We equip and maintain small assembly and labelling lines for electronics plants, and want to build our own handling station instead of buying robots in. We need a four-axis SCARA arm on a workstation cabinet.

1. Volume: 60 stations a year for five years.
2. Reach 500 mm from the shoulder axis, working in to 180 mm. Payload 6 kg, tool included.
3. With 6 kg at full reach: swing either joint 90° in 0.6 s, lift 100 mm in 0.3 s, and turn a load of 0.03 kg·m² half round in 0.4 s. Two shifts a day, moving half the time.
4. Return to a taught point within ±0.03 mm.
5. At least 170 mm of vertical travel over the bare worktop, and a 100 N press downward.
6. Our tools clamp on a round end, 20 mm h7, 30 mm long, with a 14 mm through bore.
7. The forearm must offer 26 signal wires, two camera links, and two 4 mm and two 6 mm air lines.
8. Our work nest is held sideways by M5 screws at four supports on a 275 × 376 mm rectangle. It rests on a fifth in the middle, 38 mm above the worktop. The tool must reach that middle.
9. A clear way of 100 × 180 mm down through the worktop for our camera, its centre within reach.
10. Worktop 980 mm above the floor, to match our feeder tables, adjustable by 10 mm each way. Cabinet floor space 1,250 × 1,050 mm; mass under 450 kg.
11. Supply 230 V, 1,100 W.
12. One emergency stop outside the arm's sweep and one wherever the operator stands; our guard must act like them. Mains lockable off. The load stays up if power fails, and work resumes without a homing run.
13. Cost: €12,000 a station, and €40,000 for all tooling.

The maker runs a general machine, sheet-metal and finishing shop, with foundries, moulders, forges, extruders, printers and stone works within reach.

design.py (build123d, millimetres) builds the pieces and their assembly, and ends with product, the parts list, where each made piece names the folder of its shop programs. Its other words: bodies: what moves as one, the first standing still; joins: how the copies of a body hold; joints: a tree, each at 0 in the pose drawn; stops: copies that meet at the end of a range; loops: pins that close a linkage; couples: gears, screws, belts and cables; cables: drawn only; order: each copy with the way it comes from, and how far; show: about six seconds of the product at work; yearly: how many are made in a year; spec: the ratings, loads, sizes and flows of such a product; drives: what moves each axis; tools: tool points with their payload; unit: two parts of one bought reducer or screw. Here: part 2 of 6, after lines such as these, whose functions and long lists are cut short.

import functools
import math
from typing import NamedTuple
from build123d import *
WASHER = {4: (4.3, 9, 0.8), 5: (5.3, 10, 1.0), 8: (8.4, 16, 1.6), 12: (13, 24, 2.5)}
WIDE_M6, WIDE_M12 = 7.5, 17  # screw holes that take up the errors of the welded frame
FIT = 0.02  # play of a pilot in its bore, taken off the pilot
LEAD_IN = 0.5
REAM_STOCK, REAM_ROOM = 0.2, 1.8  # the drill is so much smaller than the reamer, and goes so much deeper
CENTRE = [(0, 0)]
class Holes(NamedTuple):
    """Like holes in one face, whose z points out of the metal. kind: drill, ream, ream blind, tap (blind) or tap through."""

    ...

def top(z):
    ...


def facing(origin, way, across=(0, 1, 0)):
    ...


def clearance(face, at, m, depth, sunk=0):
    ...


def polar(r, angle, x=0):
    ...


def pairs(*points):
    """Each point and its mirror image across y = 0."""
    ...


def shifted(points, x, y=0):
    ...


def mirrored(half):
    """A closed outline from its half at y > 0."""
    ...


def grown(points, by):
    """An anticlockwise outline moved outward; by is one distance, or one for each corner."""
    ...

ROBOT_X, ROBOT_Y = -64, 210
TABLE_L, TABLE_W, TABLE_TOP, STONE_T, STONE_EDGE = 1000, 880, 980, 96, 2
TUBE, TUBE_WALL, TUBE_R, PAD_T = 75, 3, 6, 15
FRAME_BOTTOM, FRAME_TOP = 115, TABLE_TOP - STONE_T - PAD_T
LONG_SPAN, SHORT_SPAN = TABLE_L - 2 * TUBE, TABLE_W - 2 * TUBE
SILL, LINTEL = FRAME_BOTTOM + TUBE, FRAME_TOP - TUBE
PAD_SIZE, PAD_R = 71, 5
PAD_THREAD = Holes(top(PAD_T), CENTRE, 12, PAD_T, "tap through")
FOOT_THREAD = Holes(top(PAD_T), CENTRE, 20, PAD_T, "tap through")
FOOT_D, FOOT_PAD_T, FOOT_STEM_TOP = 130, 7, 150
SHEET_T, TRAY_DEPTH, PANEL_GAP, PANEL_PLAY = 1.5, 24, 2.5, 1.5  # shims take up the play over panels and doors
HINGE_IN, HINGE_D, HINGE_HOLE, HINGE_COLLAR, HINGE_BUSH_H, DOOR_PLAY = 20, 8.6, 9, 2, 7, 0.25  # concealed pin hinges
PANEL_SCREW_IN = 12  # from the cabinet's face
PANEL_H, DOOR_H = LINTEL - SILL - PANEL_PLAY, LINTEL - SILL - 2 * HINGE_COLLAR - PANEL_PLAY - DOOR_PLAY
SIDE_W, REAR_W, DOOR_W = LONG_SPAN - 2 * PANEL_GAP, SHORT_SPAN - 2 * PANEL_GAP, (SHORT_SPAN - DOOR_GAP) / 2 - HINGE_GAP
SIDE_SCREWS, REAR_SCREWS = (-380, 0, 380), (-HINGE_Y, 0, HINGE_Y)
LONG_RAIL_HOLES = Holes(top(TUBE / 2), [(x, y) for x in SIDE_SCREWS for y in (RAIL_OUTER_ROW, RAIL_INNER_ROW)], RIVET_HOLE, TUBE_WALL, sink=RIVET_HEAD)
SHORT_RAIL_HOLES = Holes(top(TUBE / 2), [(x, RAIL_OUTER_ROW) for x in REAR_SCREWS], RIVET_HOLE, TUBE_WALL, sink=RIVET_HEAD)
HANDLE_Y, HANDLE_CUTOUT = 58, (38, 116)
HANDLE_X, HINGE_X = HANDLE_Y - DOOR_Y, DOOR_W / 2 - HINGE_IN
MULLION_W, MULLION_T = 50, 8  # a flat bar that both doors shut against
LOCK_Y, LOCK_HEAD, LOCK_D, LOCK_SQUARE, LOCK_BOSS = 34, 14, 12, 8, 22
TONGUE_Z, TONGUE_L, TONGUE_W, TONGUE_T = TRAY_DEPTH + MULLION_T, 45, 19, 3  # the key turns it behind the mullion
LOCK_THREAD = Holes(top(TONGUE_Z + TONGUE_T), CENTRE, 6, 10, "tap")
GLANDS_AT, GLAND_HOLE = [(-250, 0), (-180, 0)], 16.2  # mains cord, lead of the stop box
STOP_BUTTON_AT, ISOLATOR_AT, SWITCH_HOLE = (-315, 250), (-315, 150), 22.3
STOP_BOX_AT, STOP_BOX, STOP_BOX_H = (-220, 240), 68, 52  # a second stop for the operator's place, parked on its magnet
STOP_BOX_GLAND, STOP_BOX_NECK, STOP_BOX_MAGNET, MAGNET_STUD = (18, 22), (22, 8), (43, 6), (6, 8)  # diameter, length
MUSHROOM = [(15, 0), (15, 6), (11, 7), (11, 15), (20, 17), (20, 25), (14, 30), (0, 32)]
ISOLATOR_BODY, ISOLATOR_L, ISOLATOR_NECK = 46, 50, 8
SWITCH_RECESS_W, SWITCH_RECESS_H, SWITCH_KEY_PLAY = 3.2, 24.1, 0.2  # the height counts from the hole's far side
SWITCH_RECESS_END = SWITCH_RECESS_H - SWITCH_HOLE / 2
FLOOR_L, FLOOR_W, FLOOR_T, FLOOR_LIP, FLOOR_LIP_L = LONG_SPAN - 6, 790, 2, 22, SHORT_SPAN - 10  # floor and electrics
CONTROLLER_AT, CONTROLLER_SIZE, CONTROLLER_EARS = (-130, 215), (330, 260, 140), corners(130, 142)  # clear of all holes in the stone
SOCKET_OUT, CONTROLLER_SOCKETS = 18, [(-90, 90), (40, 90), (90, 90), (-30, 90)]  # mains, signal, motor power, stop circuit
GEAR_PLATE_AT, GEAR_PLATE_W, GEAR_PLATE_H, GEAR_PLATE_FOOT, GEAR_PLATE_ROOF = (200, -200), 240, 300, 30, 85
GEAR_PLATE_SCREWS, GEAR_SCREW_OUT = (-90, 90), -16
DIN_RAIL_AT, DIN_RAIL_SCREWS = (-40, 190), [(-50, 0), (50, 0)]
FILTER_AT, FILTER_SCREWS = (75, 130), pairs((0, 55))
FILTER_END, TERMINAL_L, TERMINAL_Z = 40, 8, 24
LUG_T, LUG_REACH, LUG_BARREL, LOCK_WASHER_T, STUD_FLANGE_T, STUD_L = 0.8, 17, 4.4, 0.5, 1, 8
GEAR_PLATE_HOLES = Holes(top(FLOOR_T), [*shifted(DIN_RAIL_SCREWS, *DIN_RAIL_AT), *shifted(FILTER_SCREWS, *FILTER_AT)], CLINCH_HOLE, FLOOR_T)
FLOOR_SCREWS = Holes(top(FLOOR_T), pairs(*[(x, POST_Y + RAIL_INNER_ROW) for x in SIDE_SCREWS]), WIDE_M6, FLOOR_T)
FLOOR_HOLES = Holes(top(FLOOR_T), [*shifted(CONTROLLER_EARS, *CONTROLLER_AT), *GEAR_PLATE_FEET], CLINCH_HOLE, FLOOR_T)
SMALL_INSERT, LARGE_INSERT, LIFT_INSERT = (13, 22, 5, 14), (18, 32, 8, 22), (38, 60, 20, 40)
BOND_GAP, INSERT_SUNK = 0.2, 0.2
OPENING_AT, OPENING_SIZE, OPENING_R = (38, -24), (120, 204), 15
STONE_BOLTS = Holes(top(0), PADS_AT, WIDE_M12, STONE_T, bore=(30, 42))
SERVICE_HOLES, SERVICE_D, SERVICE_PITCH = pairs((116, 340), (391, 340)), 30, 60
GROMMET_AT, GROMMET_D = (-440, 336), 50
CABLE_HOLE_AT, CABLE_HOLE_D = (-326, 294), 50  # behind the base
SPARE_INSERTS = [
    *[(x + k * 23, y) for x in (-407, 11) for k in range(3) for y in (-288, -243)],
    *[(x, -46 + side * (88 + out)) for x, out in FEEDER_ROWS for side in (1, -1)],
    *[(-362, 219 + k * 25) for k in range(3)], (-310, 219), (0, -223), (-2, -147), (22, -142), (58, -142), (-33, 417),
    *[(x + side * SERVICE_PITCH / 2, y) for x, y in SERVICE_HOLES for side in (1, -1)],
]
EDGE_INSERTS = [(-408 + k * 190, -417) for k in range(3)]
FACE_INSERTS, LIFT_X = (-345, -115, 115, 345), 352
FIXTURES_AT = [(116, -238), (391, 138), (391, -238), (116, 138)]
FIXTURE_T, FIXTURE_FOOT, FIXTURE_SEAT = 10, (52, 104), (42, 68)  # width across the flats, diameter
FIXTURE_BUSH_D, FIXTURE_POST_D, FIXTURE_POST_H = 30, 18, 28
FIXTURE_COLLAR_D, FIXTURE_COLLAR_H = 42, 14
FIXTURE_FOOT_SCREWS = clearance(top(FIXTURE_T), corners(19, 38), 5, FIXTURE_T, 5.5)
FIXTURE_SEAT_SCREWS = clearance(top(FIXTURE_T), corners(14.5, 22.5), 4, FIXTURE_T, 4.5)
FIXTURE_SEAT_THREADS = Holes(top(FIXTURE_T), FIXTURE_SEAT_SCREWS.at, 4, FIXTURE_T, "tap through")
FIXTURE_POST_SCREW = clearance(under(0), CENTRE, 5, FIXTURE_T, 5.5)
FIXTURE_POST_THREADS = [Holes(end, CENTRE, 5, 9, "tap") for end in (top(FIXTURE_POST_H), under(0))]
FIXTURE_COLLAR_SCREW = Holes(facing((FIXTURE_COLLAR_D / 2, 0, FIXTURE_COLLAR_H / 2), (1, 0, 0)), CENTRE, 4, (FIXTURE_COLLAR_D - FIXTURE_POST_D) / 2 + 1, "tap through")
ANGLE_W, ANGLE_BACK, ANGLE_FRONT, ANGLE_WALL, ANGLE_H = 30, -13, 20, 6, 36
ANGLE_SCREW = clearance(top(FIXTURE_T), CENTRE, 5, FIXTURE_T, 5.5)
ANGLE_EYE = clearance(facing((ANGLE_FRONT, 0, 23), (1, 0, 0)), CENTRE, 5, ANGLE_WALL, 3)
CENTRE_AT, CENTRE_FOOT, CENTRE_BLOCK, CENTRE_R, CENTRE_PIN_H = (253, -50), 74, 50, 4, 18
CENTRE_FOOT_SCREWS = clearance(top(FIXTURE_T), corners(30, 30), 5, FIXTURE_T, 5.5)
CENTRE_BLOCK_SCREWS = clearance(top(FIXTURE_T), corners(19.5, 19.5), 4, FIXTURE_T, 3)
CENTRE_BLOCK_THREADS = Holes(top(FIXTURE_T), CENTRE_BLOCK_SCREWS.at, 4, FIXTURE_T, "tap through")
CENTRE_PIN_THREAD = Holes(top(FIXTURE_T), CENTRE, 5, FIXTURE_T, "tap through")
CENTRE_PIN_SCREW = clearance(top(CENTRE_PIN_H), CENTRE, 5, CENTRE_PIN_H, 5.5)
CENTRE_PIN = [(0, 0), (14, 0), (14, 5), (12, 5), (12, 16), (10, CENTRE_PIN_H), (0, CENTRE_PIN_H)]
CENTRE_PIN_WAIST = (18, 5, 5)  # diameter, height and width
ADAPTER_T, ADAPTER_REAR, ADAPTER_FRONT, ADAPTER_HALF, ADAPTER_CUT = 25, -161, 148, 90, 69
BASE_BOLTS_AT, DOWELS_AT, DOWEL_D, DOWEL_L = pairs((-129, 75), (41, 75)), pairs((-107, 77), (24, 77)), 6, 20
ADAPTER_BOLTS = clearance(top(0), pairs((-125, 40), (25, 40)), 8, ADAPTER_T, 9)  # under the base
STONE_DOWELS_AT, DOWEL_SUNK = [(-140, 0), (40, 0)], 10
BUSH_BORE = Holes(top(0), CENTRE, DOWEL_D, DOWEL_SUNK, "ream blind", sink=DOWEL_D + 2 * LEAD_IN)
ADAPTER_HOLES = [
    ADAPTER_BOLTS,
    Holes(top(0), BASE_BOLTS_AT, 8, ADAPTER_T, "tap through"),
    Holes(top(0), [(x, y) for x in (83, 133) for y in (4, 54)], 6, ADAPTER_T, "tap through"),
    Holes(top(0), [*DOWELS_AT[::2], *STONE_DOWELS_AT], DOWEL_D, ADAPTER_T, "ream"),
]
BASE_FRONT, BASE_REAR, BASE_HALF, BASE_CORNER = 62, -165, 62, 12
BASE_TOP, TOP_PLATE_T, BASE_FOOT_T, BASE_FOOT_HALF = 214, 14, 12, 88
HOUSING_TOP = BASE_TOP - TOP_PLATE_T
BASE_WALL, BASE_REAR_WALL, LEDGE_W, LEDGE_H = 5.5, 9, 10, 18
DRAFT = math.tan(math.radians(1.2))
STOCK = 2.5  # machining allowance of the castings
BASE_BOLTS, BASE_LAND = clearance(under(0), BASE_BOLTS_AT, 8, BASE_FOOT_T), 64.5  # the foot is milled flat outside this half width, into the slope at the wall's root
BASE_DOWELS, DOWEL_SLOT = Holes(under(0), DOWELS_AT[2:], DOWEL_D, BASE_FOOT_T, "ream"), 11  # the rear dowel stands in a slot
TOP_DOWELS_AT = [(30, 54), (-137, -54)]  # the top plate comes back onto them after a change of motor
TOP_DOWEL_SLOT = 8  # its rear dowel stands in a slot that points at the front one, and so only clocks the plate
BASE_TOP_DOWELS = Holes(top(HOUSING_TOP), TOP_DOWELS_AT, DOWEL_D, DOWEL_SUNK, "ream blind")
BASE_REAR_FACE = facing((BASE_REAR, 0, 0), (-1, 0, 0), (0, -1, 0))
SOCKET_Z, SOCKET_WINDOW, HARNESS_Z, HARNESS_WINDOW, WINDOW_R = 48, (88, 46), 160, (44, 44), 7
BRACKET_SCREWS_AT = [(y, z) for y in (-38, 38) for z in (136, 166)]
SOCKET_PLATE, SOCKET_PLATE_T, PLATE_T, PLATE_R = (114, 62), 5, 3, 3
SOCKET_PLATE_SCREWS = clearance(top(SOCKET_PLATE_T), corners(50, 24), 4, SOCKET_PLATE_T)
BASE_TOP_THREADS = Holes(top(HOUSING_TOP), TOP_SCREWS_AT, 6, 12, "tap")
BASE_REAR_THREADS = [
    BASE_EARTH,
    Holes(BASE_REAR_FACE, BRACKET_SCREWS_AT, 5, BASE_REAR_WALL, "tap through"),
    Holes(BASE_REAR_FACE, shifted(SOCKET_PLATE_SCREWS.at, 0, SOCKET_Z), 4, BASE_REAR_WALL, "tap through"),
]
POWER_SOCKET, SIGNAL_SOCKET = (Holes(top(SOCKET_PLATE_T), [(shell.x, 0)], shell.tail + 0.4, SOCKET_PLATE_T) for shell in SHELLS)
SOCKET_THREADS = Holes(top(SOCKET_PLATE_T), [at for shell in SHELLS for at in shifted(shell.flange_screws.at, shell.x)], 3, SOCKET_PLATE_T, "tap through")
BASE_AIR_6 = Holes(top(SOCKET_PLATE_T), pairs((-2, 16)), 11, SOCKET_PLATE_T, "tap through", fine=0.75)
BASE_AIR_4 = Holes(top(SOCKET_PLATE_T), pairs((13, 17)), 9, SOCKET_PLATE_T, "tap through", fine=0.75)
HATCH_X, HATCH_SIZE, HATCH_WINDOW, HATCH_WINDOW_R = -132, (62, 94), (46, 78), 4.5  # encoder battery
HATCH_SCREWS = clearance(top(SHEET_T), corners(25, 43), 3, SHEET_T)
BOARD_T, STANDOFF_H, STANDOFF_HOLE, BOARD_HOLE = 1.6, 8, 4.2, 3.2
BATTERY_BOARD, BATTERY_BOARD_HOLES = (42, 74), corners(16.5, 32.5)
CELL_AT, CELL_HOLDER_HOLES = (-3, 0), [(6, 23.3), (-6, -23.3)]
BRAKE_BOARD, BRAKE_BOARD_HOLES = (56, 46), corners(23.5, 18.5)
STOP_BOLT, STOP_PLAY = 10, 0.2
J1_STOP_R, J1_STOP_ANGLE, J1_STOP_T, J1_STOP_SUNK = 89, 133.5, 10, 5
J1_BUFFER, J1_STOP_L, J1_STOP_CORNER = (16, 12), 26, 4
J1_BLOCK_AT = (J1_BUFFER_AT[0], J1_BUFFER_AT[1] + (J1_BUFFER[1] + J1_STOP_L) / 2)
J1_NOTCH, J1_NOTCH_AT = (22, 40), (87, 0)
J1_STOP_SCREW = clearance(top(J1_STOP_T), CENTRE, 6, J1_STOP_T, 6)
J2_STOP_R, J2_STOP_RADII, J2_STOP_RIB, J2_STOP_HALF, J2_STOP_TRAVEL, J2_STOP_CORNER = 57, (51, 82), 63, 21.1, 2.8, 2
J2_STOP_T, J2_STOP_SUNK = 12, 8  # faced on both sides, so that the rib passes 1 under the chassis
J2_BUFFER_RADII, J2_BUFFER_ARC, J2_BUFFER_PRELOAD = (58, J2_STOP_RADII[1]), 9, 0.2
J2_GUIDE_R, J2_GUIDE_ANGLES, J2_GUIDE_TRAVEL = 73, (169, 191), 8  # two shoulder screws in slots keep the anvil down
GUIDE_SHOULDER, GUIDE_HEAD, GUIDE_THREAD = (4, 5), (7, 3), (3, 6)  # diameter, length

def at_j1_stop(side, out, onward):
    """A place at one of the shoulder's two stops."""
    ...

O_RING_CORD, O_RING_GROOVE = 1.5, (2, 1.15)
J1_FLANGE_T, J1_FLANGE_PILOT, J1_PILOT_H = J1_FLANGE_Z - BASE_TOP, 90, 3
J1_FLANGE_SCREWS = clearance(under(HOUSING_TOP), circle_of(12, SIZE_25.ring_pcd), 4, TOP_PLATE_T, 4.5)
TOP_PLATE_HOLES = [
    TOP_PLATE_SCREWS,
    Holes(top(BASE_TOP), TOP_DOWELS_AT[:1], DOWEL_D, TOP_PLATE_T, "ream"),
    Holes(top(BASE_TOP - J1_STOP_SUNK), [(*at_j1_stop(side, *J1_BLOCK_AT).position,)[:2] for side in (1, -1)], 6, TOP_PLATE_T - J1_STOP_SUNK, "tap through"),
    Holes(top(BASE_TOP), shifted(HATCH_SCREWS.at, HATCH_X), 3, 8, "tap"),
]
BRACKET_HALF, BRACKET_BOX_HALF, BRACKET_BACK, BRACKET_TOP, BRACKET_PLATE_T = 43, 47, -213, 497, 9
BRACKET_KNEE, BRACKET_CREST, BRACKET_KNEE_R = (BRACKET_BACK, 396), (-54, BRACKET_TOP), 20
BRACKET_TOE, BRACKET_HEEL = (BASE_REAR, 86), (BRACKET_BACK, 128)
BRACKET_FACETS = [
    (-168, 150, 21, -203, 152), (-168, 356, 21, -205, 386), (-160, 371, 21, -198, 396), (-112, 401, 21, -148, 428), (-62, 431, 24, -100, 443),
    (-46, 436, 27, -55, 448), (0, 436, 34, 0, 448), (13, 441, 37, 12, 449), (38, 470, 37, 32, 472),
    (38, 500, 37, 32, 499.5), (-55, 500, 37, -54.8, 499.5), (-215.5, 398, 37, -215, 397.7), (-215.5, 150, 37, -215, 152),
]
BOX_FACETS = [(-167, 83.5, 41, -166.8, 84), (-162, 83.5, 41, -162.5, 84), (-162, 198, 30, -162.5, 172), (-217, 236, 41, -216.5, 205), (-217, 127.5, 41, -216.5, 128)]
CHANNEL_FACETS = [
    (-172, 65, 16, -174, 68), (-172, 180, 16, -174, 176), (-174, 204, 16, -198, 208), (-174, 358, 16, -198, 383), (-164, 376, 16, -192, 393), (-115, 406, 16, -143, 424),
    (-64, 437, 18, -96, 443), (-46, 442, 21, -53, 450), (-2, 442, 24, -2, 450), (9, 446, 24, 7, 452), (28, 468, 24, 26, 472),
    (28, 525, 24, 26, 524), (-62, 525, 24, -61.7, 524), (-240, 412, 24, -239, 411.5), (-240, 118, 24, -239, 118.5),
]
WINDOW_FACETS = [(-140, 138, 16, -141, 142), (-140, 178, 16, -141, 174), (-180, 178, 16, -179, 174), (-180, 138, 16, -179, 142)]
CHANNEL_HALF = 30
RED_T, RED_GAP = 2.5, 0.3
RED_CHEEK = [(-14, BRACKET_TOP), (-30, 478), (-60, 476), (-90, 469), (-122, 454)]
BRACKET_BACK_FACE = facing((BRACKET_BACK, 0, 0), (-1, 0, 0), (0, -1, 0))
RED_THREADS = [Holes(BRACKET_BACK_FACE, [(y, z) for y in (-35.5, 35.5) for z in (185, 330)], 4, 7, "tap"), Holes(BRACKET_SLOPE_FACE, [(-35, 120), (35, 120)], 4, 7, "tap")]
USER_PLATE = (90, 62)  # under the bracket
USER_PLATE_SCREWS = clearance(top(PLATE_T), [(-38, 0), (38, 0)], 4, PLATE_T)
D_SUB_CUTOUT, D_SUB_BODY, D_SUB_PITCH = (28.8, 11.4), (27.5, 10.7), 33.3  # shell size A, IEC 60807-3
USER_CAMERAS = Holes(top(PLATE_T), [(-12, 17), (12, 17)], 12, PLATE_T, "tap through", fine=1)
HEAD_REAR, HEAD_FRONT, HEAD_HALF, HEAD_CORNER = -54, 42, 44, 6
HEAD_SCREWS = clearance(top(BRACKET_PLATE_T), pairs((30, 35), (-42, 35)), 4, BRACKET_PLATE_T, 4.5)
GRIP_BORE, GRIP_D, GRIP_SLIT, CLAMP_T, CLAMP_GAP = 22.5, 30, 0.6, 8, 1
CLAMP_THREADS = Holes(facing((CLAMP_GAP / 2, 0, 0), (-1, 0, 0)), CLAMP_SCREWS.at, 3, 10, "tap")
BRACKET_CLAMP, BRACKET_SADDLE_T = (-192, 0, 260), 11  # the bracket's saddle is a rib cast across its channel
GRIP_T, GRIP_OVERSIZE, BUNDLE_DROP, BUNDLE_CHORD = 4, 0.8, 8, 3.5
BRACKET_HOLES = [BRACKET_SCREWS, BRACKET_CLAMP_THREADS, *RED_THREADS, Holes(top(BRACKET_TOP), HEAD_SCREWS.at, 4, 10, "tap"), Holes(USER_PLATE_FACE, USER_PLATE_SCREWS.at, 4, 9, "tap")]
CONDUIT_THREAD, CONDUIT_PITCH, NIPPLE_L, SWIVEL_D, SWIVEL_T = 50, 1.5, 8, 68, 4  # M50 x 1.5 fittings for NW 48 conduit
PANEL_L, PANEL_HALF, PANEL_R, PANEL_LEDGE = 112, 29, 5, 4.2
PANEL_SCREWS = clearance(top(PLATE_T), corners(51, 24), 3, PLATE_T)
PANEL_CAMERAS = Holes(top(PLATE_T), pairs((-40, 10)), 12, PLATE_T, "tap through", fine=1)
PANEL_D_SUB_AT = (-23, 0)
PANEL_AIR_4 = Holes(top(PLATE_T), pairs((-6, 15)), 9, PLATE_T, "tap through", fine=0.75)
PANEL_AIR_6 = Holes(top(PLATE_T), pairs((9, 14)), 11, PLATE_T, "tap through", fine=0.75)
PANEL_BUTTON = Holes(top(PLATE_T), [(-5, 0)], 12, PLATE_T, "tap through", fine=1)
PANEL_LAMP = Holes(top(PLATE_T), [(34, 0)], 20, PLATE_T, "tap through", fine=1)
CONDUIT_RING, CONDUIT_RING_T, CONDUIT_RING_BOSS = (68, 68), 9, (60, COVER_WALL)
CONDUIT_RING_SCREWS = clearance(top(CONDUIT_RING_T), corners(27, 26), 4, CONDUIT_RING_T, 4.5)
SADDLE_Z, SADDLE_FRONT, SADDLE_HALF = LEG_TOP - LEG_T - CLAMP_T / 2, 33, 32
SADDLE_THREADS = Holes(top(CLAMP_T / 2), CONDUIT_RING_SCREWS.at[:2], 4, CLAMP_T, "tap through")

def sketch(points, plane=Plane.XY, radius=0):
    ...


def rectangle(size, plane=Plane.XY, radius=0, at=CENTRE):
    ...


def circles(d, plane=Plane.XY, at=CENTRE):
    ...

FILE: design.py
def slots(length, width, plane=Plane.XY, at=CENTRE, rotation=0):
    with BuildSketch(plane) as drawn:
        with Locations(*at):
            SlotOverall(length, width, rotation=rotation)
    return drawn.sketch


def turned(profile, mode=Mode.ADD):
    """Revolves an outline of (radius, z) about z."""
    revolve(sketch(profile, Plane.XZ), Axis.Z, mode=mode)


def disc(d, z0, z1, at=CENTRE, mode=Mode.ADD):
    extrude(circles(d, top(z0), at), z1 - z0, mode=mode)


def block(x0, x1, y0, y1, z0, z1, radius=0, mode=Mode.ADD):
    extrude(rectangle((x1 - x0, y1 - y0), top(z0), radius, [((x0 + x1) / 2, (y0 + y1) / 2)]), z1 - z0, mode=mode)


def cutter(profile):
    return Solid.revolve(Face(Wire.make_polygon([(r, 0, z) for r, z in profile])), 360, Axis.Z)


def drill(*tables):
    """Cuts sets of holes. A blind thread has three pitches of core hole under it, a blind reamed hole a short one."""
    tools = []
    for holes in tables:
        r, (bore, sunk) = holes.d / 2, holes.bore
        mouth = [(bore / 2, 0), (bore / 2, -sunk), (r, -sunk)] if bore else [(holes.sink / 2, 0), (r, r - holes.sink / 2)] if holes.sink else [(r, 0)]
        foot = [(r, -holes.depth), (0, -holes.depth)]
        if holes.kind in ("tap", "ream blind"):
            less, beyond = (holes.pitch, 3 * holes.pitch) if holes.kind == "tap" else (REAM_STOCK, REAM_ROOM)
            core, floor = r - less / 2, -holes.depth - beyond
            foot[1:] = [(core, -holes.depth), (core, floor), (0, floor - 0.6 * core)]
        tool = cutter([(0, 0), *mouth, *foot])
        tools += [tool.moved(holes.face.location * Pos(x, y)) for x, y in holes.at]
    add(tools, mode=Mode.SUBTRACT)


def bore(face, at, d, depth, lead=LEAD_IN):
    """A seat with a lead-in."""
    tool = cutter([(0, 0), (d / 2 + lead, 0), (d / 2, -lead), (d / 2, -depth), (0, -depth)])
    add(tool.moved(face.location * Pos(*at)), mode=Mode.SUBTRACT)


def o_ring_groove(face, at, size):
    width, depth = O_RING_GROOVE
    inner = (size + O_RING_CORD - width) / 2
    add(cutter([(inner, 0), (inner + width, 0), (inner + width, -depth), (inner, -depth)]).moved(face.location * Pos(*at)), mode=Mode.SUBTRACT)


def flange(edge, outward, length, height, t, down=False):
    """A right-angle bend and its leg, on the edge of a sheet that lies from z = 0 to t; inside radius t."""
    out = Vector(*outward, 0)
    rise = Vector(0, 0, -1 if down else 1)
    with BuildSketch(Plane((*edge, t if down else 0), out, out.cross(rise))) as section:
        with Locations((0, 2 * t)):
            Circle(2 * t)
            Circle(t, mode=Mode.SUBTRACT)
        Rectangle(2 * t, 2 * t, align=Align.MIN, mode=Mode.INTERSECT)
        with Locations((t, 2 * t)):
            Rectangle(t, height - 2 * t, align=Align.MIN)
    extrude(section.sketch, length / 2, both=True)


def blended(spans, blend):
    """A closed wire of bowed spans (start, pull, end), with each corner blended over that length."""
    curves = [Edge.make_bezier(*span) for span in spans]
    ends = [(min(blend / c.length, 0.3), 1 - min(blend / c.length, 0.3)) for c in curves]
    kept = [c.trim(*e) for c, e in zip(curves, ends)]
    joins = [Edge.make_bezier(a @ 1, span[2], b @ 0) for a, b, span in zip(kept, kept[1:] + kept[:1], spans)]
    return Wire([edge for pair in zip(kept, joins) for edge in pair])


def straight(a, b):
    return a, (a + b) / 2, b


# ---------------------------------------------------------------- cabinet


def tube_section(plane):
    with BuildSketch(plane) as section:
        RectangleRounded(TUBE, TUBE, TUBE_R)
        RectangleRounded(TUBE - 2 * TUBE_WALL, TUBE - 2 * TUBE_WALL, TUBE_R - TUBE_WALL, mode=Mode.SUBTRACT)
    return section.sketch


def make_post():
    with BuildPart() as post:
        extrude(tube_section(Plane.XY), FRAME_TOP - FRAME_BOTTOM)
    return post.part


def rail(length, holes):
    with BuildPart() as part:
        extrude(tube_section(Plane.YZ), length / 2, both=True)
        drill(holes)
    return part.part


def make_long_rail():
    return rail(LONG_SPAN, LONG_RAIL_HOLES)


def make_short_rail():
    return rail(SHORT_SPAN, SHORT_RAIL_HOLES)


def plate(size, t, radius, *holes):
    with BuildPart() as part:
        extrude(rectangle(size, radius=radius), t)
        drill(*holes)
    return part.part


def make_mullion():
    with BuildPart() as mullion:
        extrude(rectangle((MULLION_T, MULLION_W)), LINTEL - SILL)
    return mullion.part


def make_stone_pad():
    return plate((PAD_SIZE, PAD_SIZE), PAD_T, PAD_R, PAD_THREAD)


def make_foot_plate():
    return plate((PAD_SIZE, PAD_SIZE), PAD_T, PAD_R, FOOT_THREAD)


def tray_screws(height, along, d=WIDE_M6):
    """Holes in a tray's upper and lower flange."""
    return [Holes(facing((0, side * (height / 2 - SHEET_T), PANEL_SCREW_IN), (0, -side, 0), (1, 0, 0)), [(x, 0) for x in along], d, SHEET_T) for side in (1, -1)]


def tray(width, height, holes):
    """A panel with four flanges turned in."""
    flat_w, flat_h = width - 4 * SHEET_T, height - 4 * SHEET_T
    with BuildPart() as part:
        extrude(rectangle((flat_w, flat_h)), SHEET_T)
        for side in (1, -1):
            flange((side * flat_w / 2, 0), (side, 0), flat_h, TRAY_DEPTH, SHEET_T)
            flange((0, side * flat_h / 2), (0, side), flat_w, TRAY_DEPTH, SHEET_T)
        drill(*holes)
    return part.part


GLAND_HOLES = Holes(top(SHEET_T), GLANDS_AT, GLAND_HOLE, SHEET_T)
STOP_BUTTON_HOLE = Holes(top(SHEET_T), [STOP_BUTTON_AT], SWITCH_HOLE, SHEET_T)


def isolator_hole():
    """Its key recess points up."""
    with BuildSketch() as hole:
        with Locations(ISOLATOR_AT):
            Circle(SWITCH_HOLE / 2)
            Rectangle(SWITCH_RECESS_W, SWITCH_RECESS_END, align=(Align.CENTER, Align.MIN))
    return hole.sketch


def make_side_panel():
    return tray(SIDE_W, PANEL_H, tray_screws(PANEL_H, SIDE_SCREWS))


def make_rear_panel():
    with BuildPart() as part:
        add(tray(REAR_W, PANEL_H, [*tray_screws(PANEL_H, REAR_SCREWS), GLAND_HOLES, STOP_BUTTON_HOLE]))
        extrude(isolator_hole(), SHEET_T, mode=Mode.SUBTRACT)
    return part.part


def make_door():
    with BuildPart() as door:
        add(tray(DOOR_W, DOOR_H, tray_screws(DOOR_H, [HINGE_X], HINGE_HOLE)))
        extrude(rectangle(HANDLE_CUTOUT, radius=2, at=[(HANDLE_X, 0)]), SHEET_T, mode=Mode.SUBTRACT)
    return door.part


def solid_of(profile, *holes):
    with BuildPart() as part:
        turned(profile)
        if holes:
            drill(*holes)
    return part.part


HINGE_BUSH = [(3.1, 0), (8, 0), (8, HINGE_COLLAR), (HINGE_D / 2, HINGE_COLLAR), (HINGE_D / 2, HINGE_BUSH_H), (3.1, HINGE_BUSH_H)]


def make_hinge_bush():
    return solid_of(HINGE_BUSH)


def make_handle():
    """A flush latch whose body snaps into the door. Its lift lever is drawn fixed."""
    width, height = (size - 0.2 for size in HANDLE_CUTOUT)
    with BuildPart() as handle:
        extrude(rectangle((54, 134), radius=4), -3, taper=25)
        extrude(rectangle((width, height), radius=2.2), 16)
        extrude(sketch(mirrored([(0, 0), (0, width / 2), (SHEET_T, width / 2), (SHEET_T, width / 2 + 0.6), (8, width / 2), (8, 0)]), Plane.ZX), 12, both=True)
        block(-15, 15, -50, 50, -3, 10, 3, Mode.SUBTRACT)
        block(-10, 10, -26, 50, -2, 10, 2)
        disc(LOCK_BOSS, 16, TONGUE_Z - 0.1, [(0, LOCK_Y)])
        disc(LOCK_HEAD + 0.2, -3, 0.1, [(0, LOCK_Y)], Mode.SUBTRACT)
        disc(LOCK_D + 0.1, 0, TONGUE_Z, [(0, LOCK_Y)], Mode.SUBTRACT)
    return handle.part


def make_latch_barrel():
    """The key's cylinder, with a square for the tongue."""
    with BuildPart() as barrel:
        turned([(0, -2.8), (LOCK_HEAD / 2, -2.8), (LOCK_HEAD / 2, 0), (LOCK_D / 2, 0), (LOCK_D / 2, TONGUE_Z), (0, TONGUE_Z)])
        extrude(rectangle((LOCK_SQUARE, LOCK_SQUARE), top(TONGUE_Z)), TONGUE_T)
        block(-1, 1, -4, 4, -3, 0, mode=Mode.SUBTRACT)
        drill(LOCK_THREAD)
    return barrel.part


def make_latch_tongue():
    """Its edges are ramped, to draw the door shut."""
    half, ramp = TONGUE_W / 2, [(TONGUE_W / 2 - 5, 0), (TONGUE_W / 2, 0), (TONGUE_W / 2, TONGUE_T / 2)]
    with BuildPart() as tongue:
        block(-half, TONGUE_L, -half, half, TONGUE_Z, TONGUE_Z + TONGUE_T, 4)
        for side in (1, -1):
            extrude(sketch([(side * y, TONGUE_Z + z) for y, z in ramp], Plane.YZ.offset(TONGUE_L / 2)), TONGUE_L / 2, dir=(1, 0, 0), mode=Mode.SUBTRACT)
        extrude(rectangle((LOCK_SQUARE + 0.1, LOCK_SQUARE + 0.1), top(TONGUE_Z)), TONGUE_T, mode=Mode.SUBTRACT)
    return tongue.part


def make_floor():
    flat = FLOOR_L - 4 * FLOOR_T
    with BuildPart() as floor:
        extrude(rectangle((flat, FLOOR_W)), FLOOR_T)
        for side in (1, -1):
            flange((side * flat / 2, 0), (side, 0), FLOOR_LIP_L, FLOOR_LIP, FLOOR_T, down=True)
        drill(FLOOR_SCREWS, FLOOR_HOLES)
    return floor.part


GEAR_PLATE_FOOT_SCREWS = clearance(facing((0, FLOOR_T, GEAR_SCREW_OUT), (0, 1, 0), (1, 0, 0)), [(x, 0) for x in GEAR_PLATE_SCREWS], 4, FLOOR_T)


def make_electrical_plate():
    """Its roof keeps what drops through the stone off the terminals."""
    with BuildPart() as part:
        block(-GEAR_PLATE_W / 2, GEAR_PLATE_W / 2, 2 * FLOOR_T, GEAR_PLATE_H - 2 * FLOOR_T, 0, FLOOR_T)
        flange((0, 2 * FLOOR_T), (0, -1), GEAR_PLATE_W, GEAR_PLATE_FOOT, FLOOR_T, down=True)
        flange((0, GEAR_PLATE_H - 2 * FLOOR_T), (0, 1), GEAR_PLATE_W, GEAR_PLATE_ROOF, FLOOR_T)
        drill(GEAR_PLATE_HOLES, GEAR_PLATE_FOOT_SCREWS)
    return part.part


def make_din_rail():
    """Top-hat rail 35 x 7.5, EN 60715."""
    with BuildPart() as part:
        extrude(sketch([(y, z) for z, y in mirrored([(0, 13.5), (6.5, 13.5), (6.5, 17.5), (7.5, 17.5), (7.5, 12.5), (1, 12.5)])], Plane.YZ), 65, both=True)
        drill(clearance(top(1), DIN_RAIL_SCREWS, 4, 1))
    return part.part


def make_breaker():
    with BuildPart() as breaker:
        block(-18, 18, -41, 41, 4, 50)
        block(-18, 18, -22, 22, 50, 70)
        block(-16, 16, -4, 4, 70, 78)
        extrude(sketch([(y, z) for z, y in mirrored([(4, 17.5), (6.5, 17), (6.5, 17.5), (7.5, 17.5)])], Plane.YZ), 18, both=True, mode=Mode.SUBTRACT)
    return breaker.part


def make_mains_filter():
    with BuildPart() as part:
        block(-26, 26, -FILTER_END, FILTER_END, 0, 40, 3)
        block(-9, 9, -62, 62, 0, 1, 3)
        drill(clearance(top(1), FILTER_SCREWS, 4, 1))
    return part.part


def make_filter_terminal():
    with BuildPart() as terminal:
        block(-22, 22, FILTER_END, FILTER_END + TERMINAL_L, TERMINAL_Z - 7, TERMINAL_Z + 7)
    return terminal.part


def make_earth_lug():
    """A ring lug, whose barrel points along x."""
    with BuildPart() as lug:
        disc(8, 0, LUG_T)
        block(0, LUG_REACH - 6, -2, 2, 0, LUG_T)
        disc(WASHER[4][0], 0, LUG_T, mode=Mode.SUBTRACT)
        extrude(circles(LUG_BARREL, Plane.YZ.offset(LUG_REACH), [(0, LUG_BARREL / 2)]), -7)
    return lug.part


def make_earth_stud():
    return solid_of([(0, 0), (4, 0), (4, STUD_FLANGE_T), (2, STUD_FLANGE_T), (2, STUD_L), (0, STUD_L)])


def make_controller():
    """Four servo drives, the 24 V supply and the stop circuit, with sockets toward the doors."""
    length, width, height = CONTROLLER_SIZE
    with BuildPart() as controller:
        block(-length / 2, length / 2, -width / 2, width / 2, 0, height, 3)
        block(-length / 2 + 15, length / 2 - 15, -width / 2 - 22, width / 2 + 22, 0, 2, 4)
        extrude(circles(26, Plane.YZ.offset(length / 2), CONTROLLER_SOCKETS), SOCKET_OUT)
        extrude(rectangle((4, 80), Plane.YZ.offset(-length / 2), 1.5, [(y, height / 2) for y in range(-100, 1, 10)]), 2, mode=Mode.SUBTRACT)
        drill(clearance(top(2), CONTROLLER_EARS, 4, 2))
    return controller.part


def make_gland():
    with BuildPart() as gland:
        turned([(4.5, -8), (8, -8), (8, 0), (7.6, 0), (7.6, 5.5), (10.6, 5.5), (10.6, 20), (7.6, 25), (4.5, 25)])
        extrude(hexagon(19, 9), 3.5)
    return gland.part


def make_stop_button():
    """A latching mushroom head on a 22 mm barrel, IEC 60947-5-5."""
    return solid_of([(0, -38), (10, -38), (10, -14), (11, -14), (11, 0), *MUSHROOM])


def make_stop_box():
    """Its lead leaves by a gland below."""
    d, length = STOP_BOX_GLAND
    with BuildPart() as box:
        extrude(rectangle((STOP_BOX, STOP_BOX), radius=7), STOP_BOX_H)
        fillet(box.edges().group_by(Axis.Z)[-1], 3)
        extrude(circles(d, Plane.XZ.offset(STOP_BOX / 2), [(0, STOP_BOX_H / 2)]), length)
        disc(MAGNET_STUD[0], 0, MAGNET_STUD[1] + 1, mode=Mode.SUBTRACT)
        disc(STOP_BOX_NECK[0], STOP_BOX_H - STOP_BOX_NECK[1] - 1, STOP_BOX_H, mode=Mode.SUBTRACT)
    return box.part


def make_stop_box_magnet():
    with BuildPart() as magnet:
        disc(STOP_BOX_MAGNET[0], -STOP_BOX_MAGNET[1], 0)
        disc(MAGNET_STUD[0], 0, MAGNET_STUD[1])
    return magnet.part


def make_stop_box_button():
    d, length = STOP_BOX_NECK
    return solid_of([(0, -length), (d / 2, -length), (d / 2, 0), *MUSHROOM])


def make_isolator():
    """The switch behind the panel, in the shroud that covers its live terminals, with its threaded neck and its key."""
    half = SWITCH_RECESS_W / 2 - SWITCH_KEY_PLAY
    with BuildPart() as switch:
        extrude(rectangle((ISOLATOR_BODY, ISOLATOR_BODY), top(-SHEET_T), 4), -ISOLATOR_L)
        disc(22, -SHEET_T, ISOLATOR_NECK)
        block(-half, half, SWITCH_KEY_PLAY - SWITCH_RECESS_END, 0, -SHEET_T, -SWITCH_KEY_PLAY)
    return switch.part


def make_isolator_handle():
    """It screws onto the neck, and takes a padlock when off."""
    with BuildPart() as handle:
        turned([(11, 0), (26, 0), (26, 12), (24, 14), (0, 14), (0, ISOLATOR_NECK + 1), (11, ISOLATOR_NECK + 1)])
        block(-5, 5, -24, 24, 14, 32, 3)
        extrude(circles(7, Plane.YZ, [(14, 23)]), 5, both=True, mode=Mode.SUBTRACT)
    return handle.part


def make_levelling_foot():
    r = FOOT_D / 2
    with BuildPart() as foot:
        turned([(0, FOOT_PAD_T), (r, FOOT_PAD_T), (r, 17), (r - 2, 19), (38, 22), (20, 48), (10, 50), (10, FOOT_STEM_TOP - 1.5), (8.5, FOOT_STEM_TOP), (0, FOOT_STEM_TOP)])
        extrude(hexagon(24, 0, top(50)), 14)
        disc(13, 0, 30, [(51, 0)], Mode.SUBTRACT)
    return foot.part


def make_foot_pad():
    return solid_of([(0, 0), (FOOT_D / 2 - 2, 0), (FOOT_D / 2, 2), (FOOT_D / 2, FOOT_PAD_T), (0, FOOT_PAD_T)])


# ---------------------------------------------------------------- granite, fixtures and adapter

STONE_MID = -STONE_T / 2
SMALL_INSERT_SEATS = [Holes(top(0), [*SPARE_INSERTS, *[point for at in FIXTURES_AT for point in shifted(FIXTURE_FOOT_SCREWS.at, *at)], *shifted(CENTRE_FOOT_SCREWS.at, *CENTRE_AT)], SMALL_INSERT[0] + BOND_GAP, SMALL_INSERT[1] + INSERT_SUNK)]
LARGE_INSERT_SEATS = [
    Holes(face, at, LARGE_INSERT[0] + BOND_GAP, LARGE_INSERT[1] + INSERT_SUNK)
    for face, at in [(top(0), [*EDGE_INSERTS, *shifted(ADAPTER_BOLTS.at, ROBOT_X, ROBOT_Y)]), (facing((TABLE_L / 2, 0, STONE_MID), (1, 0, 0)), [(y, 0) for y in FACE_INSERTS])]
]
DOWEL_BUSH_SEATS = LARGE_INSERT_SEATS[0]._replace(at=shifted(STONE_DOWELS_AT, ROBOT_X, ROBOT_Y))
LIFT_INSERT_SEATS = [Holes(facing((0, side * TABLE_W / 2, STONE_MID), (0, side, 0), (1, 0, 0)), [(LIFT_X, 0), (-LIFT_X, 0)], LIFT_INSERT[0] + BOND_GAP, LIFT_INSERT[1] + INSERT_SUNK) for side in (-1, 1)]


def make_granite():
    """Sawn, cored and lapped by the stone works."""
    with BuildPart() as stone:
        block(-TABLE_L / 2, TABLE_L / 2, -TABLE_W / 2, TABLE_W / 2, -STONE_T, 0)
        chamfer(stone.edges(), STONE_EDGE)
        extrude(rectangle(OPENING_SIZE, radius=OPENING_R, at=[OPENING_AT]), -STONE_T, mode=Mode.SUBTRACT)
        through = [Holes(top(0), at, d, STONE_T) for at, d in ((SERVICE_HOLES, SERVICE_D), ([GROMMET_AT], GROMMET_D), ([CABLE_HOLE_AT], CABLE_HOLE_D))]
        drill(STONE_BOLTS, *through, *SMALL_INSERT_SEATS, *LARGE_INSERT_SEATS, DOWEL_BUSH_SEATS, *LIFT_INSERT_SEATS)
    return stone.part


def make_stone_plug():
    """Shuts the spare cable hole."""
    r = GROMMET_D / 2
    return solid_of([(0, 0.5), (r - 3, 0.5), (r - 2, 2), (r + 3, 2), (r + 4, 0), (r, 0), (r, -20), (r - 2, -20), (r - 2, -1.5), (0, -1.5)])


def make_cable_grommet():
    r = CABLE_HOLE_D / 2
    return solid_of([(r - 3, -14), (r, -14), (r, 0), (r + 4, 0), (r + 3, 2), (r - 2, 2), (r - 3, 1)])


def insert_profile(size):
    r, length = size[0] / 2, size[1]
    return [(0, 0), (r - LEAD_IN, 0), (r, -LEAD_IN), (r, LEAD_IN - length), (r - LEAD_IN, -length), (0, -length)]


def insert_thread(size):
    return Holes(top(0), CENTRE, size[2], size[3], "tap", sink=size[2] * 1.2)

def make_small_insert():
    return solid_of(insert_profile(SMALL_INSERT), insert_thread(SMALL_INSERT))


def make_large_insert():
    return solid_of(insert_profile(LARGE_INSERT), insert_thread(LARGE_INSERT))


def make_dowel_bush():
    return solid_of(insert_profile(LARGE_INSERT), BUSH_BORE)


def make_lifting_insert():
    return solid_of(insert_profile(LIFT_INSERT), insert_thread(LIFT_INSERT))


def flatted_round(size):
    with BuildSketch() as outline:
        Circle(size[1] / 2)
        Rectangle(size[0], 2 * size[1], mode=Mode.INTERSECT)
    return outline.sketch


def make_fixture_foot():
    with BuildPart() as foot:
        extrude(flatted_round(FIXTURE_FOOT), FIXTURE_T)
        drill(FIXTURE_FOOT_SCREWS, FIXTURE_SEAT_THREADS, FIXTURE_POST_SCREW)
    return foot.part


def make_fixture_seat():
    with BuildPart() as seat:
        extrude(flatted_round(FIXTURE_SEAT), FIXTURE_T)
        bore(top(FIXTURE_T), (0, 0), FIXTURE_BUSH_D, FIXTURE_T)
        drill(FIXTURE_SEAT_SCREWS)
    return seat.part


def ring_profile(inside, outside, height, edge=LEAD_IN):
    a, b = inside / 2, outside / 2
    return [(a, 0), (b - edge, 0), (b, edge), (b, height - edge), (b - edge, height), (a + edge, height), (a, height - edge)]


FIXTURE_BUSH = ring_profile(FIXTURE_POST_D + 0.15, FIXTURE_BUSH_D + 0.08, FIXTURE_T - 1)  # its bore closes by 0.1 in the seat
FIXTURE_POST = [(0, 0), *ring_profile(0, FIXTURE_POST_D - FIT, FIXTURE_POST_H)[1:5], (0, FIXTURE_POST_H)]
FIXTURE_COLLAR = ring_profile(FIXTURE_POST_D + 0.05, FIXTURE_COLLAR_D, FIXTURE_COLLAR_H, 1)


def make_fixture_bush():
    return solid_of(FIXTURE_BUSH)


def make_fixture_post():
    return solid_of(FIXTURE_POST, *FIXTURE_POST_THREADS)


def make_fixture_collar():
    return solid_of(FIXTURE_COLLAR, FIXTURE_COLLAR_SCREW)


def make_fixture_angle():
    with BuildPart() as angle:
        wall = ANGLE_FRONT - ANGLE_WALL
        extrude(sketch([(ANGLE_BACK, 0), (ANGLE_FRONT, 0), (ANGLE_FRONT, ANGLE_H), (wall, ANGLE_H), (wall, FIXTURE_T), (ANGLE_BACK, FIXTURE_T)], Plane.XZ), ANGLE_W / 2, both=True)
        drill(ANGLE_SCREW, ANGLE_EYE)
    return angle.part


def make_centre_foot():
    return plate((CENTRE_FOOT, CENTRE_FOOT), FIXTURE_T, CENTRE_R, CENTRE_FOOT_SCREWS, CENTRE_BLOCK_THREADS)


def make_centre_block():
    return plate((CENTRE_BLOCK, CENTRE_BLOCK), FIXTURE_T, CENTRE_R, CENTRE_BLOCK_SCREWS, CENTRE_PIN_THREAD)


def make_centre_pin():
    d, z, width = CENTRE_PIN_WAIST
    with BuildPart() as pin:
        turned(CENTRE_PIN)
        turned([(d / 2, z), (d, z), (d, z + width), (d / 2, z + width)], Mode.SUBTRACT)
        drill(CENTRE_PIN_SCREW)
    return pin.part


def make_adapter_plate():
    outline = [(ADAPTER_REAR, -ADAPTER_HALF), (ADAPTER_FRONT - ADAPTER_CUT, -ADAPTER_HALF), (ADAPTER_FRONT, ADAPTER_CUT - ADAPTER_HALF), (ADAPTER_FRONT, ADAPTER_HALF), (ADAPTER_REAR, ADAPTER_HALF)]
    with BuildPart() as adapter:
        extrude(sketch(outline, radius=3), -ADAPTER_T)
        drill(*ADAPTER_HOLES)
    return adapter.part


# ---------------------------------------------------------------- base


def base_plan(front, rear, half, corner, draft=0):
    """Anticlockwise, with the front corners cut off."""
    return mirrored([*[(front, 0)] * bool(draft), (front - draft * (half - corner), half - corner), (front - draft * half - corner, half), (rear, half)])


def base_casting():
    """As cast, solid: it parts at y = 0, with stock on the foot, the top and the back."""
    foot_top = BASE_FOOT_T + 1.6
    wall_foot = foot_top + DRAFT * (BASE_FOOT_HALF - BASE_HALF)
    rear = BASE_REAR - STOCK
    end_view = [(-STOCK - DRAFT * BASE_FOOT_HALF, 0), (-STOCK, BASE_FOOT_HALF), (foot_top, BASE_FOOT_HALF), (foot_top + DRAFT * BASE_FOOT_HALF, 0)]
    body_view = [(0, 0), (0, BASE_HALF + 3), (wall_foot, BASE_HALF + 3), (wall_foot + 3, BASE_HALF), (HOUSING_TOP + STOCK, BASE_HALF), (HOUSING_TOP + STOCK + DRAFT * BASE_HALF, 0)]
    shoulder = BASE_FOOT_HALF - BASE_CORNER
    foot_plan = [(BASE_FRONT, 0), (BASE_FRONT - DRAFT * shoulder, shoulder), (BASE_FRONT - BASE_CORNER, BASE_FOOT_HALF), (BASE_REAR + BASE_CORNER, BASE_FOOT_HALF), (rear + DRAFT * (shoulder - BASE_HALF), shoulder), (rear - DRAFT * BASE_HALF, 0)]
    neck = BASE_HALF - BASE_CORNER
    body_plan = [(BASE_FRONT, 0), (BASE_FRONT - DRAFT * neck, neck), (BASE_FRONT - DRAFT * neck - BASE_CORNER - 4, BASE_HALF + 4), (rear + DRAFT * 4, BASE_HALF + 4), (rear - DRAFT * BASE_HALF, 0)]
    with BuildPart() as foot:
        extrude(sketch([(y, z) for z, y in mirrored(end_view)], Plane.YZ), 200, both=True)
        extrude(sketch(mirrored(foot_plan), top(-10)), 40, mode=Mode.INTERSECT)
    with BuildPart() as casting:
        extrude(sketch([(y, z) for z, y in mirrored(body_view)], Plane.YZ), 200, both=True)
        extrude(sketch(mirrored(body_plan), top(-10)), BASE_TOP + 20, mode=Mode.INTERSECT)
        add(foot.part)
    return casting.part


def base_room():
    """What the core keeps free, from below the foot to above the top."""
    half, rear, front = BASE_HALF - BASE_WALL, BASE_REAR + BASE_REAR_WALL, BASE_FRONT - BASE_WALL - 0.5
    wide, narrow = base_plan(front, rear, half, BASE_CORNER - 2), base_plan(front - 3, rear, half - LEDGE_W, 20)
    ledge = HOUSING_TOP - LEDGE_H
    with BuildPart() as room:
        loft([sketch(plan, top(z), 5) for plan, z in ((wide, -8), (wide, ledge - 2 * LEDGE_W), (narrow, ledge), (narrow, HOUSING_TOP + 8))], ruled=True)
    return room.part


def dowel_slots():
    return slots(DOWEL_SLOT, DOWEL_D, at=DOWELS_AT[:2])


def make_base_housing():
    with BuildPart() as housing:
        add(base_casting())
        add(base_room(), mode=Mode.SUBTRACT)
        block(BASE_REAR, 100, -100, 100, 0, HOUSING_TOP, mode=Mode.INTERSECT)
        for size, z in ((SOCKET_WINDOW, SOCKET_Z), (HARNESS_WINDOW, HARNESS_Z)):
            extrude(rectangle(size, BASE_REAR_FACE, WINDOW_R, [(0, z)]), -BASE_REAR_WALL - 1, mode=Mode.SUBTRACT)
        extrude(rectangle((400, 40), top(BASE_FOOT_T), at=pairs((0, BASE_LAND + 20))), 6, mode=Mode.SUBTRACT)
        extrude(dowel_slots(), BASE_FOOT_T, mode=Mode.SUBTRACT)
        drill(BASE_BOLTS, BASE_DOWELS, BASE_TOP_DOWELS, BASE_TOP_THREADS, *BASE_REAR_THREADS)
    return housing.part


def j1_stop_pockets():
    """On each side, the notch for the bolt's head and the seat of buffer and block."""
    seat = (J1_BUFFER[0] + 2 * STOP_PLAY, J1_BUFFER[1] + J1_STOP_L + 2 * STOP_PLAY)
    pockets = [(J1_NOTCH, J1_NOTCH_AT), (seat, (J1_BLOCK_AT[0], J1_BLOCK_AT[1] - J1_BUFFER[1] / 2))]
    return [rectangle(size, Plane(Pos(0, 0, BASE_TOP) * at_j1_stop(side, *at)), J1_STOP_CORNER) for side in (1, -1) for size, at in pockets]


def top_dowel_slot():
    front, rear = TOP_DOWELS_AT
    return slots(TOP_DOWEL_SLOT, DOWEL_D, top(BASE_TOP), [rear], math.degrees(math.atan2(front[1] - rear[1], front[0] - rear[0])))


def make_top_plate():
    with BuildPart() as part:
        extrude(sketch(base_plan(BASE_FRONT - 0.5, BASE_REAR, BASE_HALF, BASE_CORNER), top(HOUSING_TOP), 1), TOP_PLATE_T)
        bore(top(BASE_TOP), (0, 0), J1_FLANGE_PILOT, TOP_PLATE_T)
        extrude(rectangle(HATCH_WINDOW, top(HOUSING_TOP), HATCH_WINDOW_R, [(HATCH_X, 0)]), TOP_PLATE_T, mode=Mode.SUBTRACT)
        for pocket in j1_stop_pockets():
            extrude(pocket, -J1_STOP_SUNK, mode=Mode.SUBTRACT)
        extrude(top_dowel_slot(), -TOP_PLATE_T, mode=Mode.SUBTRACT)
        drill(*TOP_PLATE_HOLES, J1_FLANGE_SCREWS)
    return part.part


SOCKET_PLATE_HOLES = [SOCKET_PLATE_SCREWS, POWER_SOCKET, SIGNAL_SOCKET, SOCKET_THREADS, BASE_AIR_6, BASE_AIR_4]
HATCH_STANDOFFS = Holes(top(SHEET_T), BATTERY_BOARD_HOLES, STANDOFF_HOLE, SHEET_T)


def make_socket_plate():
    return plate(SOCKET_PLATE, SOCKET_PLATE_T, PLATE_R, *SOCKET_PLATE_HOLES)


def make_battery_hatch():
    return plate(HATCH_SIZE, SHEET_T, PLATE_R, HATCH_SCREWS, HATCH_STANDOFFS)


def make_battery_board():
    return plate(BATTERY_BOARD, BOARD_T, 4, Holes(top(BOARD_T), BATTERY_BOARD_HOLES, BOARD_HOLE, BOARD_T), Holes(top(BOARD_T), shifted(CELL_HOLDER_HOLES, *CELL_AT), 2.6, BOARD_T))


def make_brake_board():
    return plate(BRAKE_BOARD, BOARD_T, 4, Holes(top(BOARD_T), BRAKE_BOARD_HOLES, BOARD_HOLE, BOARD_T))


def make_j1_stop():
    """Square where its buffer lies, and rounded to the pocket behind."""
    with BuildPart() as stop:
        with BuildSketch() as outline:
            Rectangle(J1_BUFFER[0], J1_STOP_L)
            fillet(outline.vertices().group_by(Axis.Y)[-1], J1_STOP_CORNER)
        extrude(amount=J1_STOP_T)
        drill(J1_STOP_SCREW)
    return stop.part


def sector(radii, half, plane=Plane.XY, play=0):
    """Part of a ring, that many degrees to each side of -x, with rounded corners."""
    inner, outer = radii
    with BuildSketch(plane) as outline:
        Circle(outer)
        Circle(inner, mode=Mode.SUBTRACT)
        Polygon((0, 0), polar(2 * outer, 180 - half), polar(2 * outer, 180 + half), align=None, mode=Mode.INTERSECT)
        fillet(outline.vertices(), J2_STOP_CORNER)
        if play:
            offset(amount=play)
    return outline.sketch


def j2_stop_slots():
    """The slots for the heads and the shoulders of the two screws, each with its width, its floor and its top."""
    seat = GUIDE_SHOULDER[1] - STOP_PLAY
    steps = [(GUIDE_HEAD[0] + 1, seat, J2_STOP_SUNK), (GUIDE_SHOULDER[0] + 0.6, 0, seat)]
    return [(slots(width + J2_GUIDE_TRAVEL, width, top(low), [polar(J2_GUIDE_R, angle)], angle + 90), width, low, high) for width, low, high in steps for angle in J2_GUIDE_ANGLES]


def make_j2_stop():
    with BuildPart() as stop:
        extrude(sector(J2_STOP_RADII, J2_STOP_HALF), J2_STOP_T)
        turned([(J2_STOP_RIB, J2_STOP_SUNK), (100, J2_STOP_SUNK), (100, J2_STOP_T), (J2_STOP_RIB, J2_STOP_T)], Mode.SUBTRACT)
        for slot, _, low, high in j2_stop_slots():
            extrude(slot, high - low, mode=Mode.SUBTRACT)
    return stop.part


def make_j1_buffer():
    with BuildPart() as pad:
        extrude(rectangle(J1_BUFFER), J1_STOP_T)
    return pad.part


def make_j2_buffer():
    """A little longer than its room, so that the two hold the anvil in the middle."""
    with BuildPart() as pad:
        extrude(sector(J2_BUFFER_RADII, J2_BUFFER_ARC / 2 + J2_BUFFER_PRELOAD), J2_STOP_SUNK)
    return pad.part


# ---------------------------------------------------------------- cable bracket and conduit


def bevelled(facets, half):
    """A casting that parts at y = 0: drafted edge faces, bevels, and flat sides at y = half."""
    edge = [facet[:2] for facet in facets]
    middle = Wire.make_polygon([(x, 0, z) for x, z in grown(edge, [DRAFT * facet[2] for facet in facets])])
    edges, sides = ([Wire.make_polygon([point(f, way) for f in facets]) for way in (-1, 1)] for point in (lambda f, way: (f[0], way * f[2], f[1]), lambda f, way: (f[3], way * half, f[4])))
    return Solid.make_loft([sides[0], edges[0], middle, edges[1], sides[1]], ruled=True)


def cheek_outline():
    """Anticlockwise: where the red cover reaches down the bracket's sides."""
    return [*RED_CHEEK[::-1], (RED_CHEEK[0][0] + 12, BRACKET_TOP + 14), (RED_CHEEK[-1][0] - 20, BRACKET_TOP + 14), (RED_CHEEK[-1][0] - 20, RED_CHEEK[-1][1] - 9)]


def bracket_casting():
    with BuildPart() as casting:
        add([bevelled(BRACKET_FACETS, BRACKET_HALF), bevelled(BOX_FACETS, BRACKET_BOX_HALF)])
        for way in (1, -1):
            depths = ((BRACKET_HALF - RED_T - RED_GAP, RED_GAP), (BRACKET_HALF + 1, 2 * RED_GAP))
            loft([sketch(grown(cheek_outline(), gap), Plane.XZ.offset(way * y)) for y, gap in depths], mode=Mode.SUBTRACT)
    return casting.part


def saddle(front, half, t):
    """The fixed half of a harness clamp."""
    with BuildPart() as part:
        block(CLAMP_GAP / 2, front, -half, half, -t / 2, t / 2, PLATE_R)
        disc(GRIP_D, -t / 2, t / 2, mode=Mode.SUBTRACT)
    return part.part


def bracket_room():
    with BuildPart() as room:
        add([bevelled(CHANNEL_FACETS, CHANNEL_HALF), bevelled(WINDOW_FACETS, HARNESS_WINDOW[0] / 2)])
        add(saddle(GRIP_D, BRACKET_HALF, BRACKET_SADDLE_T).moved(Pos(*BRACKET_CLAMP)), mode=Mode.SUBTRACT)
    return room.part


def bracket_back(out=0):
    """Anticlockwise: all that lies inside the bracket's machined back, slope, top, pad and underside."""
    points = [BRACKET_TOE, (BASE_REAR, BASE_TOP), (60, BASE_TOP), (60, BRACKET_TOP), BRACKET_CREST, BRACKET_KNEE, BRACKET_HEEL]
    with BuildSketch(Plane.XZ) as side:
        Polygon(*grown(points, out), align=None)
        fillet(side.vertices().sort_by_distance((*BRACKET_KNEE, 0))[0], BRACKET_KNEE_R + out)
    return side.sketch


def make_bracket():
    with BuildPart() as bracket:
        add(bracket_casting())
        add(bracket_room(), mode=Mode.SUBTRACT)
        extrude(bracket_back(), 60, both=True, mode=Mode.INTERSECT)
        drill(*BRACKET_HOLES)
    return bracket.part


RED_SCREWS = [clearance(holes.face.offset(RED_T), holes.at, 4, RED_T) for holes in RED_THREADS]


def make_bracket_cover():
    with BuildPart() as cheeks:
        for way in (1, -1):
            extrude(sketch(cheek_outline(), Plane.XZ.offset(way * BRACKET_HALF)), -way * RED_T)
        extrude(bracket_back(RED_T), 60, both=True, mode=Mode.INTERSECT)
    with BuildPart() as cover:
        extrude(bracket_back(RED_T), BRACKET_HALF, both=True)
        extrude(bracket_back(), 60, both=True, mode=Mode.SUBTRACT)
        add(cheeks.part)
        keep = [(-230, BRACKET_HEEL[1]), (-200, BRACKET_HEEL[1]), (-200, 380), (0, 460), (0, BRACKET_TOP - RED_GAP), (HEAD_REAR - RED_GAP, BRACKET_TOP - RED_GAP), (HEAD_REAR - RED_GAP, 510), (-230, 510)]
        extrude(sketch(keep, Plane.XZ), 60, both=True, mode=Mode.INTERSECT)
        # Room for the heads of the bracket's screws
        extrude(rectangle((20, 40), BRACKET_BACK_FACE, 3, [(y + math.copysign(5, y), z - 13) for y, z in BRACKET_SCREWS_AT]), RED_T, mode=Mode.SUBTRACT)
        drill(*RED_SCREWS)
    return cover.part


def d_sub_screws(at, turn):
    return Holes(top(PLATE_T), shifted([polar(D_SUB_PITCH / 2, turn), polar(D_SUB_PITCH / 2, turn + 180)], *at), 3, PLATE_T, "tap through")


USER_PLATE_HOLES = [USER_PLATE_SCREWS, USER_CAMERAS, d_sub_screws((0, 0), 0)]
PANEL_HOLES = [PANEL_SCREWS, PANEL_CAMERAS, d_sub_screws(PANEL_D_SUB_AT, 90), PANEL_AIR_4, PANEL_AIR_6, PANEL_BUTTON, PANEL_LAMP]


def make_user_plate():
    with BuildPart() as part:
        add(plate(USER_PLATE, PLATE_T, PLATE_R, *USER_PLATE_HOLES))
        extrude(rectangle(D_SUB_CUTOUT, radius=2), PLATE_T, mode=Mode.SUBTRACT)
    return part.part


def make_user_panel():
    with BuildPart() as part:
        add(plate((PANEL_L, 2 * PANEL_HALF), PLATE_T, PANEL_R, *PANEL_HOLES))
        extrude(rectangle(D_SUB_CUTOUT[::-1], radius=2, at=[PANEL_D_SUB_AT]), PLATE_T, mode=Mode.SUBTRACT)
    return part.part


def conduit_thread(z):
    return Holes(top(z), CENTRE, CONDUIT_THREAD, z, "tap through", fine=CONDUIT_PITCH)


def make_head_plate():
    half = [(HEAD_FRONT, HEAD_HALF - HEAD_CORNER), (HEAD_FRONT - HEAD_CORNER, HEAD_HALF), (HEAD_REAR, HEAD_HALF)]
    with BuildPart() as part:
        extrude(sketch(mirrored(half), radius=2), BRACKET_PLATE_T)
        drill(conduit_thread(BRACKET_PLATE_T), HEAD_SCREWS)
    return part.part


def make_conduit_ring():
    boss_d, boss_h = CONDUIT_RING_BOSS
    with BuildPart() as ring:
        extrude(rectangle(CONDUIT_RING, radius=6), CONDUIT_RING_T)
        disc(boss_d, CONDUIT_RING_T, CONDUIT_RING_T + boss_h)
        drill(conduit_thread(CONDUIT_RING_T + boss_h), CONDUIT_RING_SCREWS)
    return ring.part


def make_base_grip():
    """Fills the base's window, and bears on the bracket."""
    with BuildPart() as grip:
        extrude(rectangle([size + GRIP_OVERSIZE for size in HARNESS_WINDOW], radius=WINDOW_R), GRIP_T)
        with BuildSketch(Plane((BUNDLE_DROP, 0, 0))) as way_through:
            Circle(GRIP_BORE / 2)
            split(bisect_by=Plane.YZ.offset(BUNDLE_CHORD), keep=Keep.BOTTOM)
            fillet(way_through.vertices(), 2.5)
        extrude(amount=GRIP_T, mode=Mode.SUBTRACT)
        block(0, 40, -GRIP_SLIT / 2, GRIP_SLIT / 2, 0, GRIP_T, mode=Mode.SUBTRACT)
    return grip.part


def make_harness_grip():
    with BuildPart() as grip:
        disc(GRIP_D + GRIP_OVERSIZE / 2, -CLAMP_T / 2, CLAMP_T / 2)
        disc(GRIP_BORE, -CLAMP_T / 2, CLAMP_T / 2, mode=Mode.SUBTRACT)
        block(0, GRIP_D, -GRIP_SLIT / 2, GRIP_SLIT / 2, -CLAMP_T / 2, CLAMP_T / 2, mode=Mode.SUBTRACT)
    return grip.part


def make_harness_saddle():
    with BuildPart() as part:
        add(saddle(SADDLE_FRONT, SADDLE_HALF, CLAMP_T))
        drill(CLAMP_THREADS, SADDLE_THREADS)
    return part.part
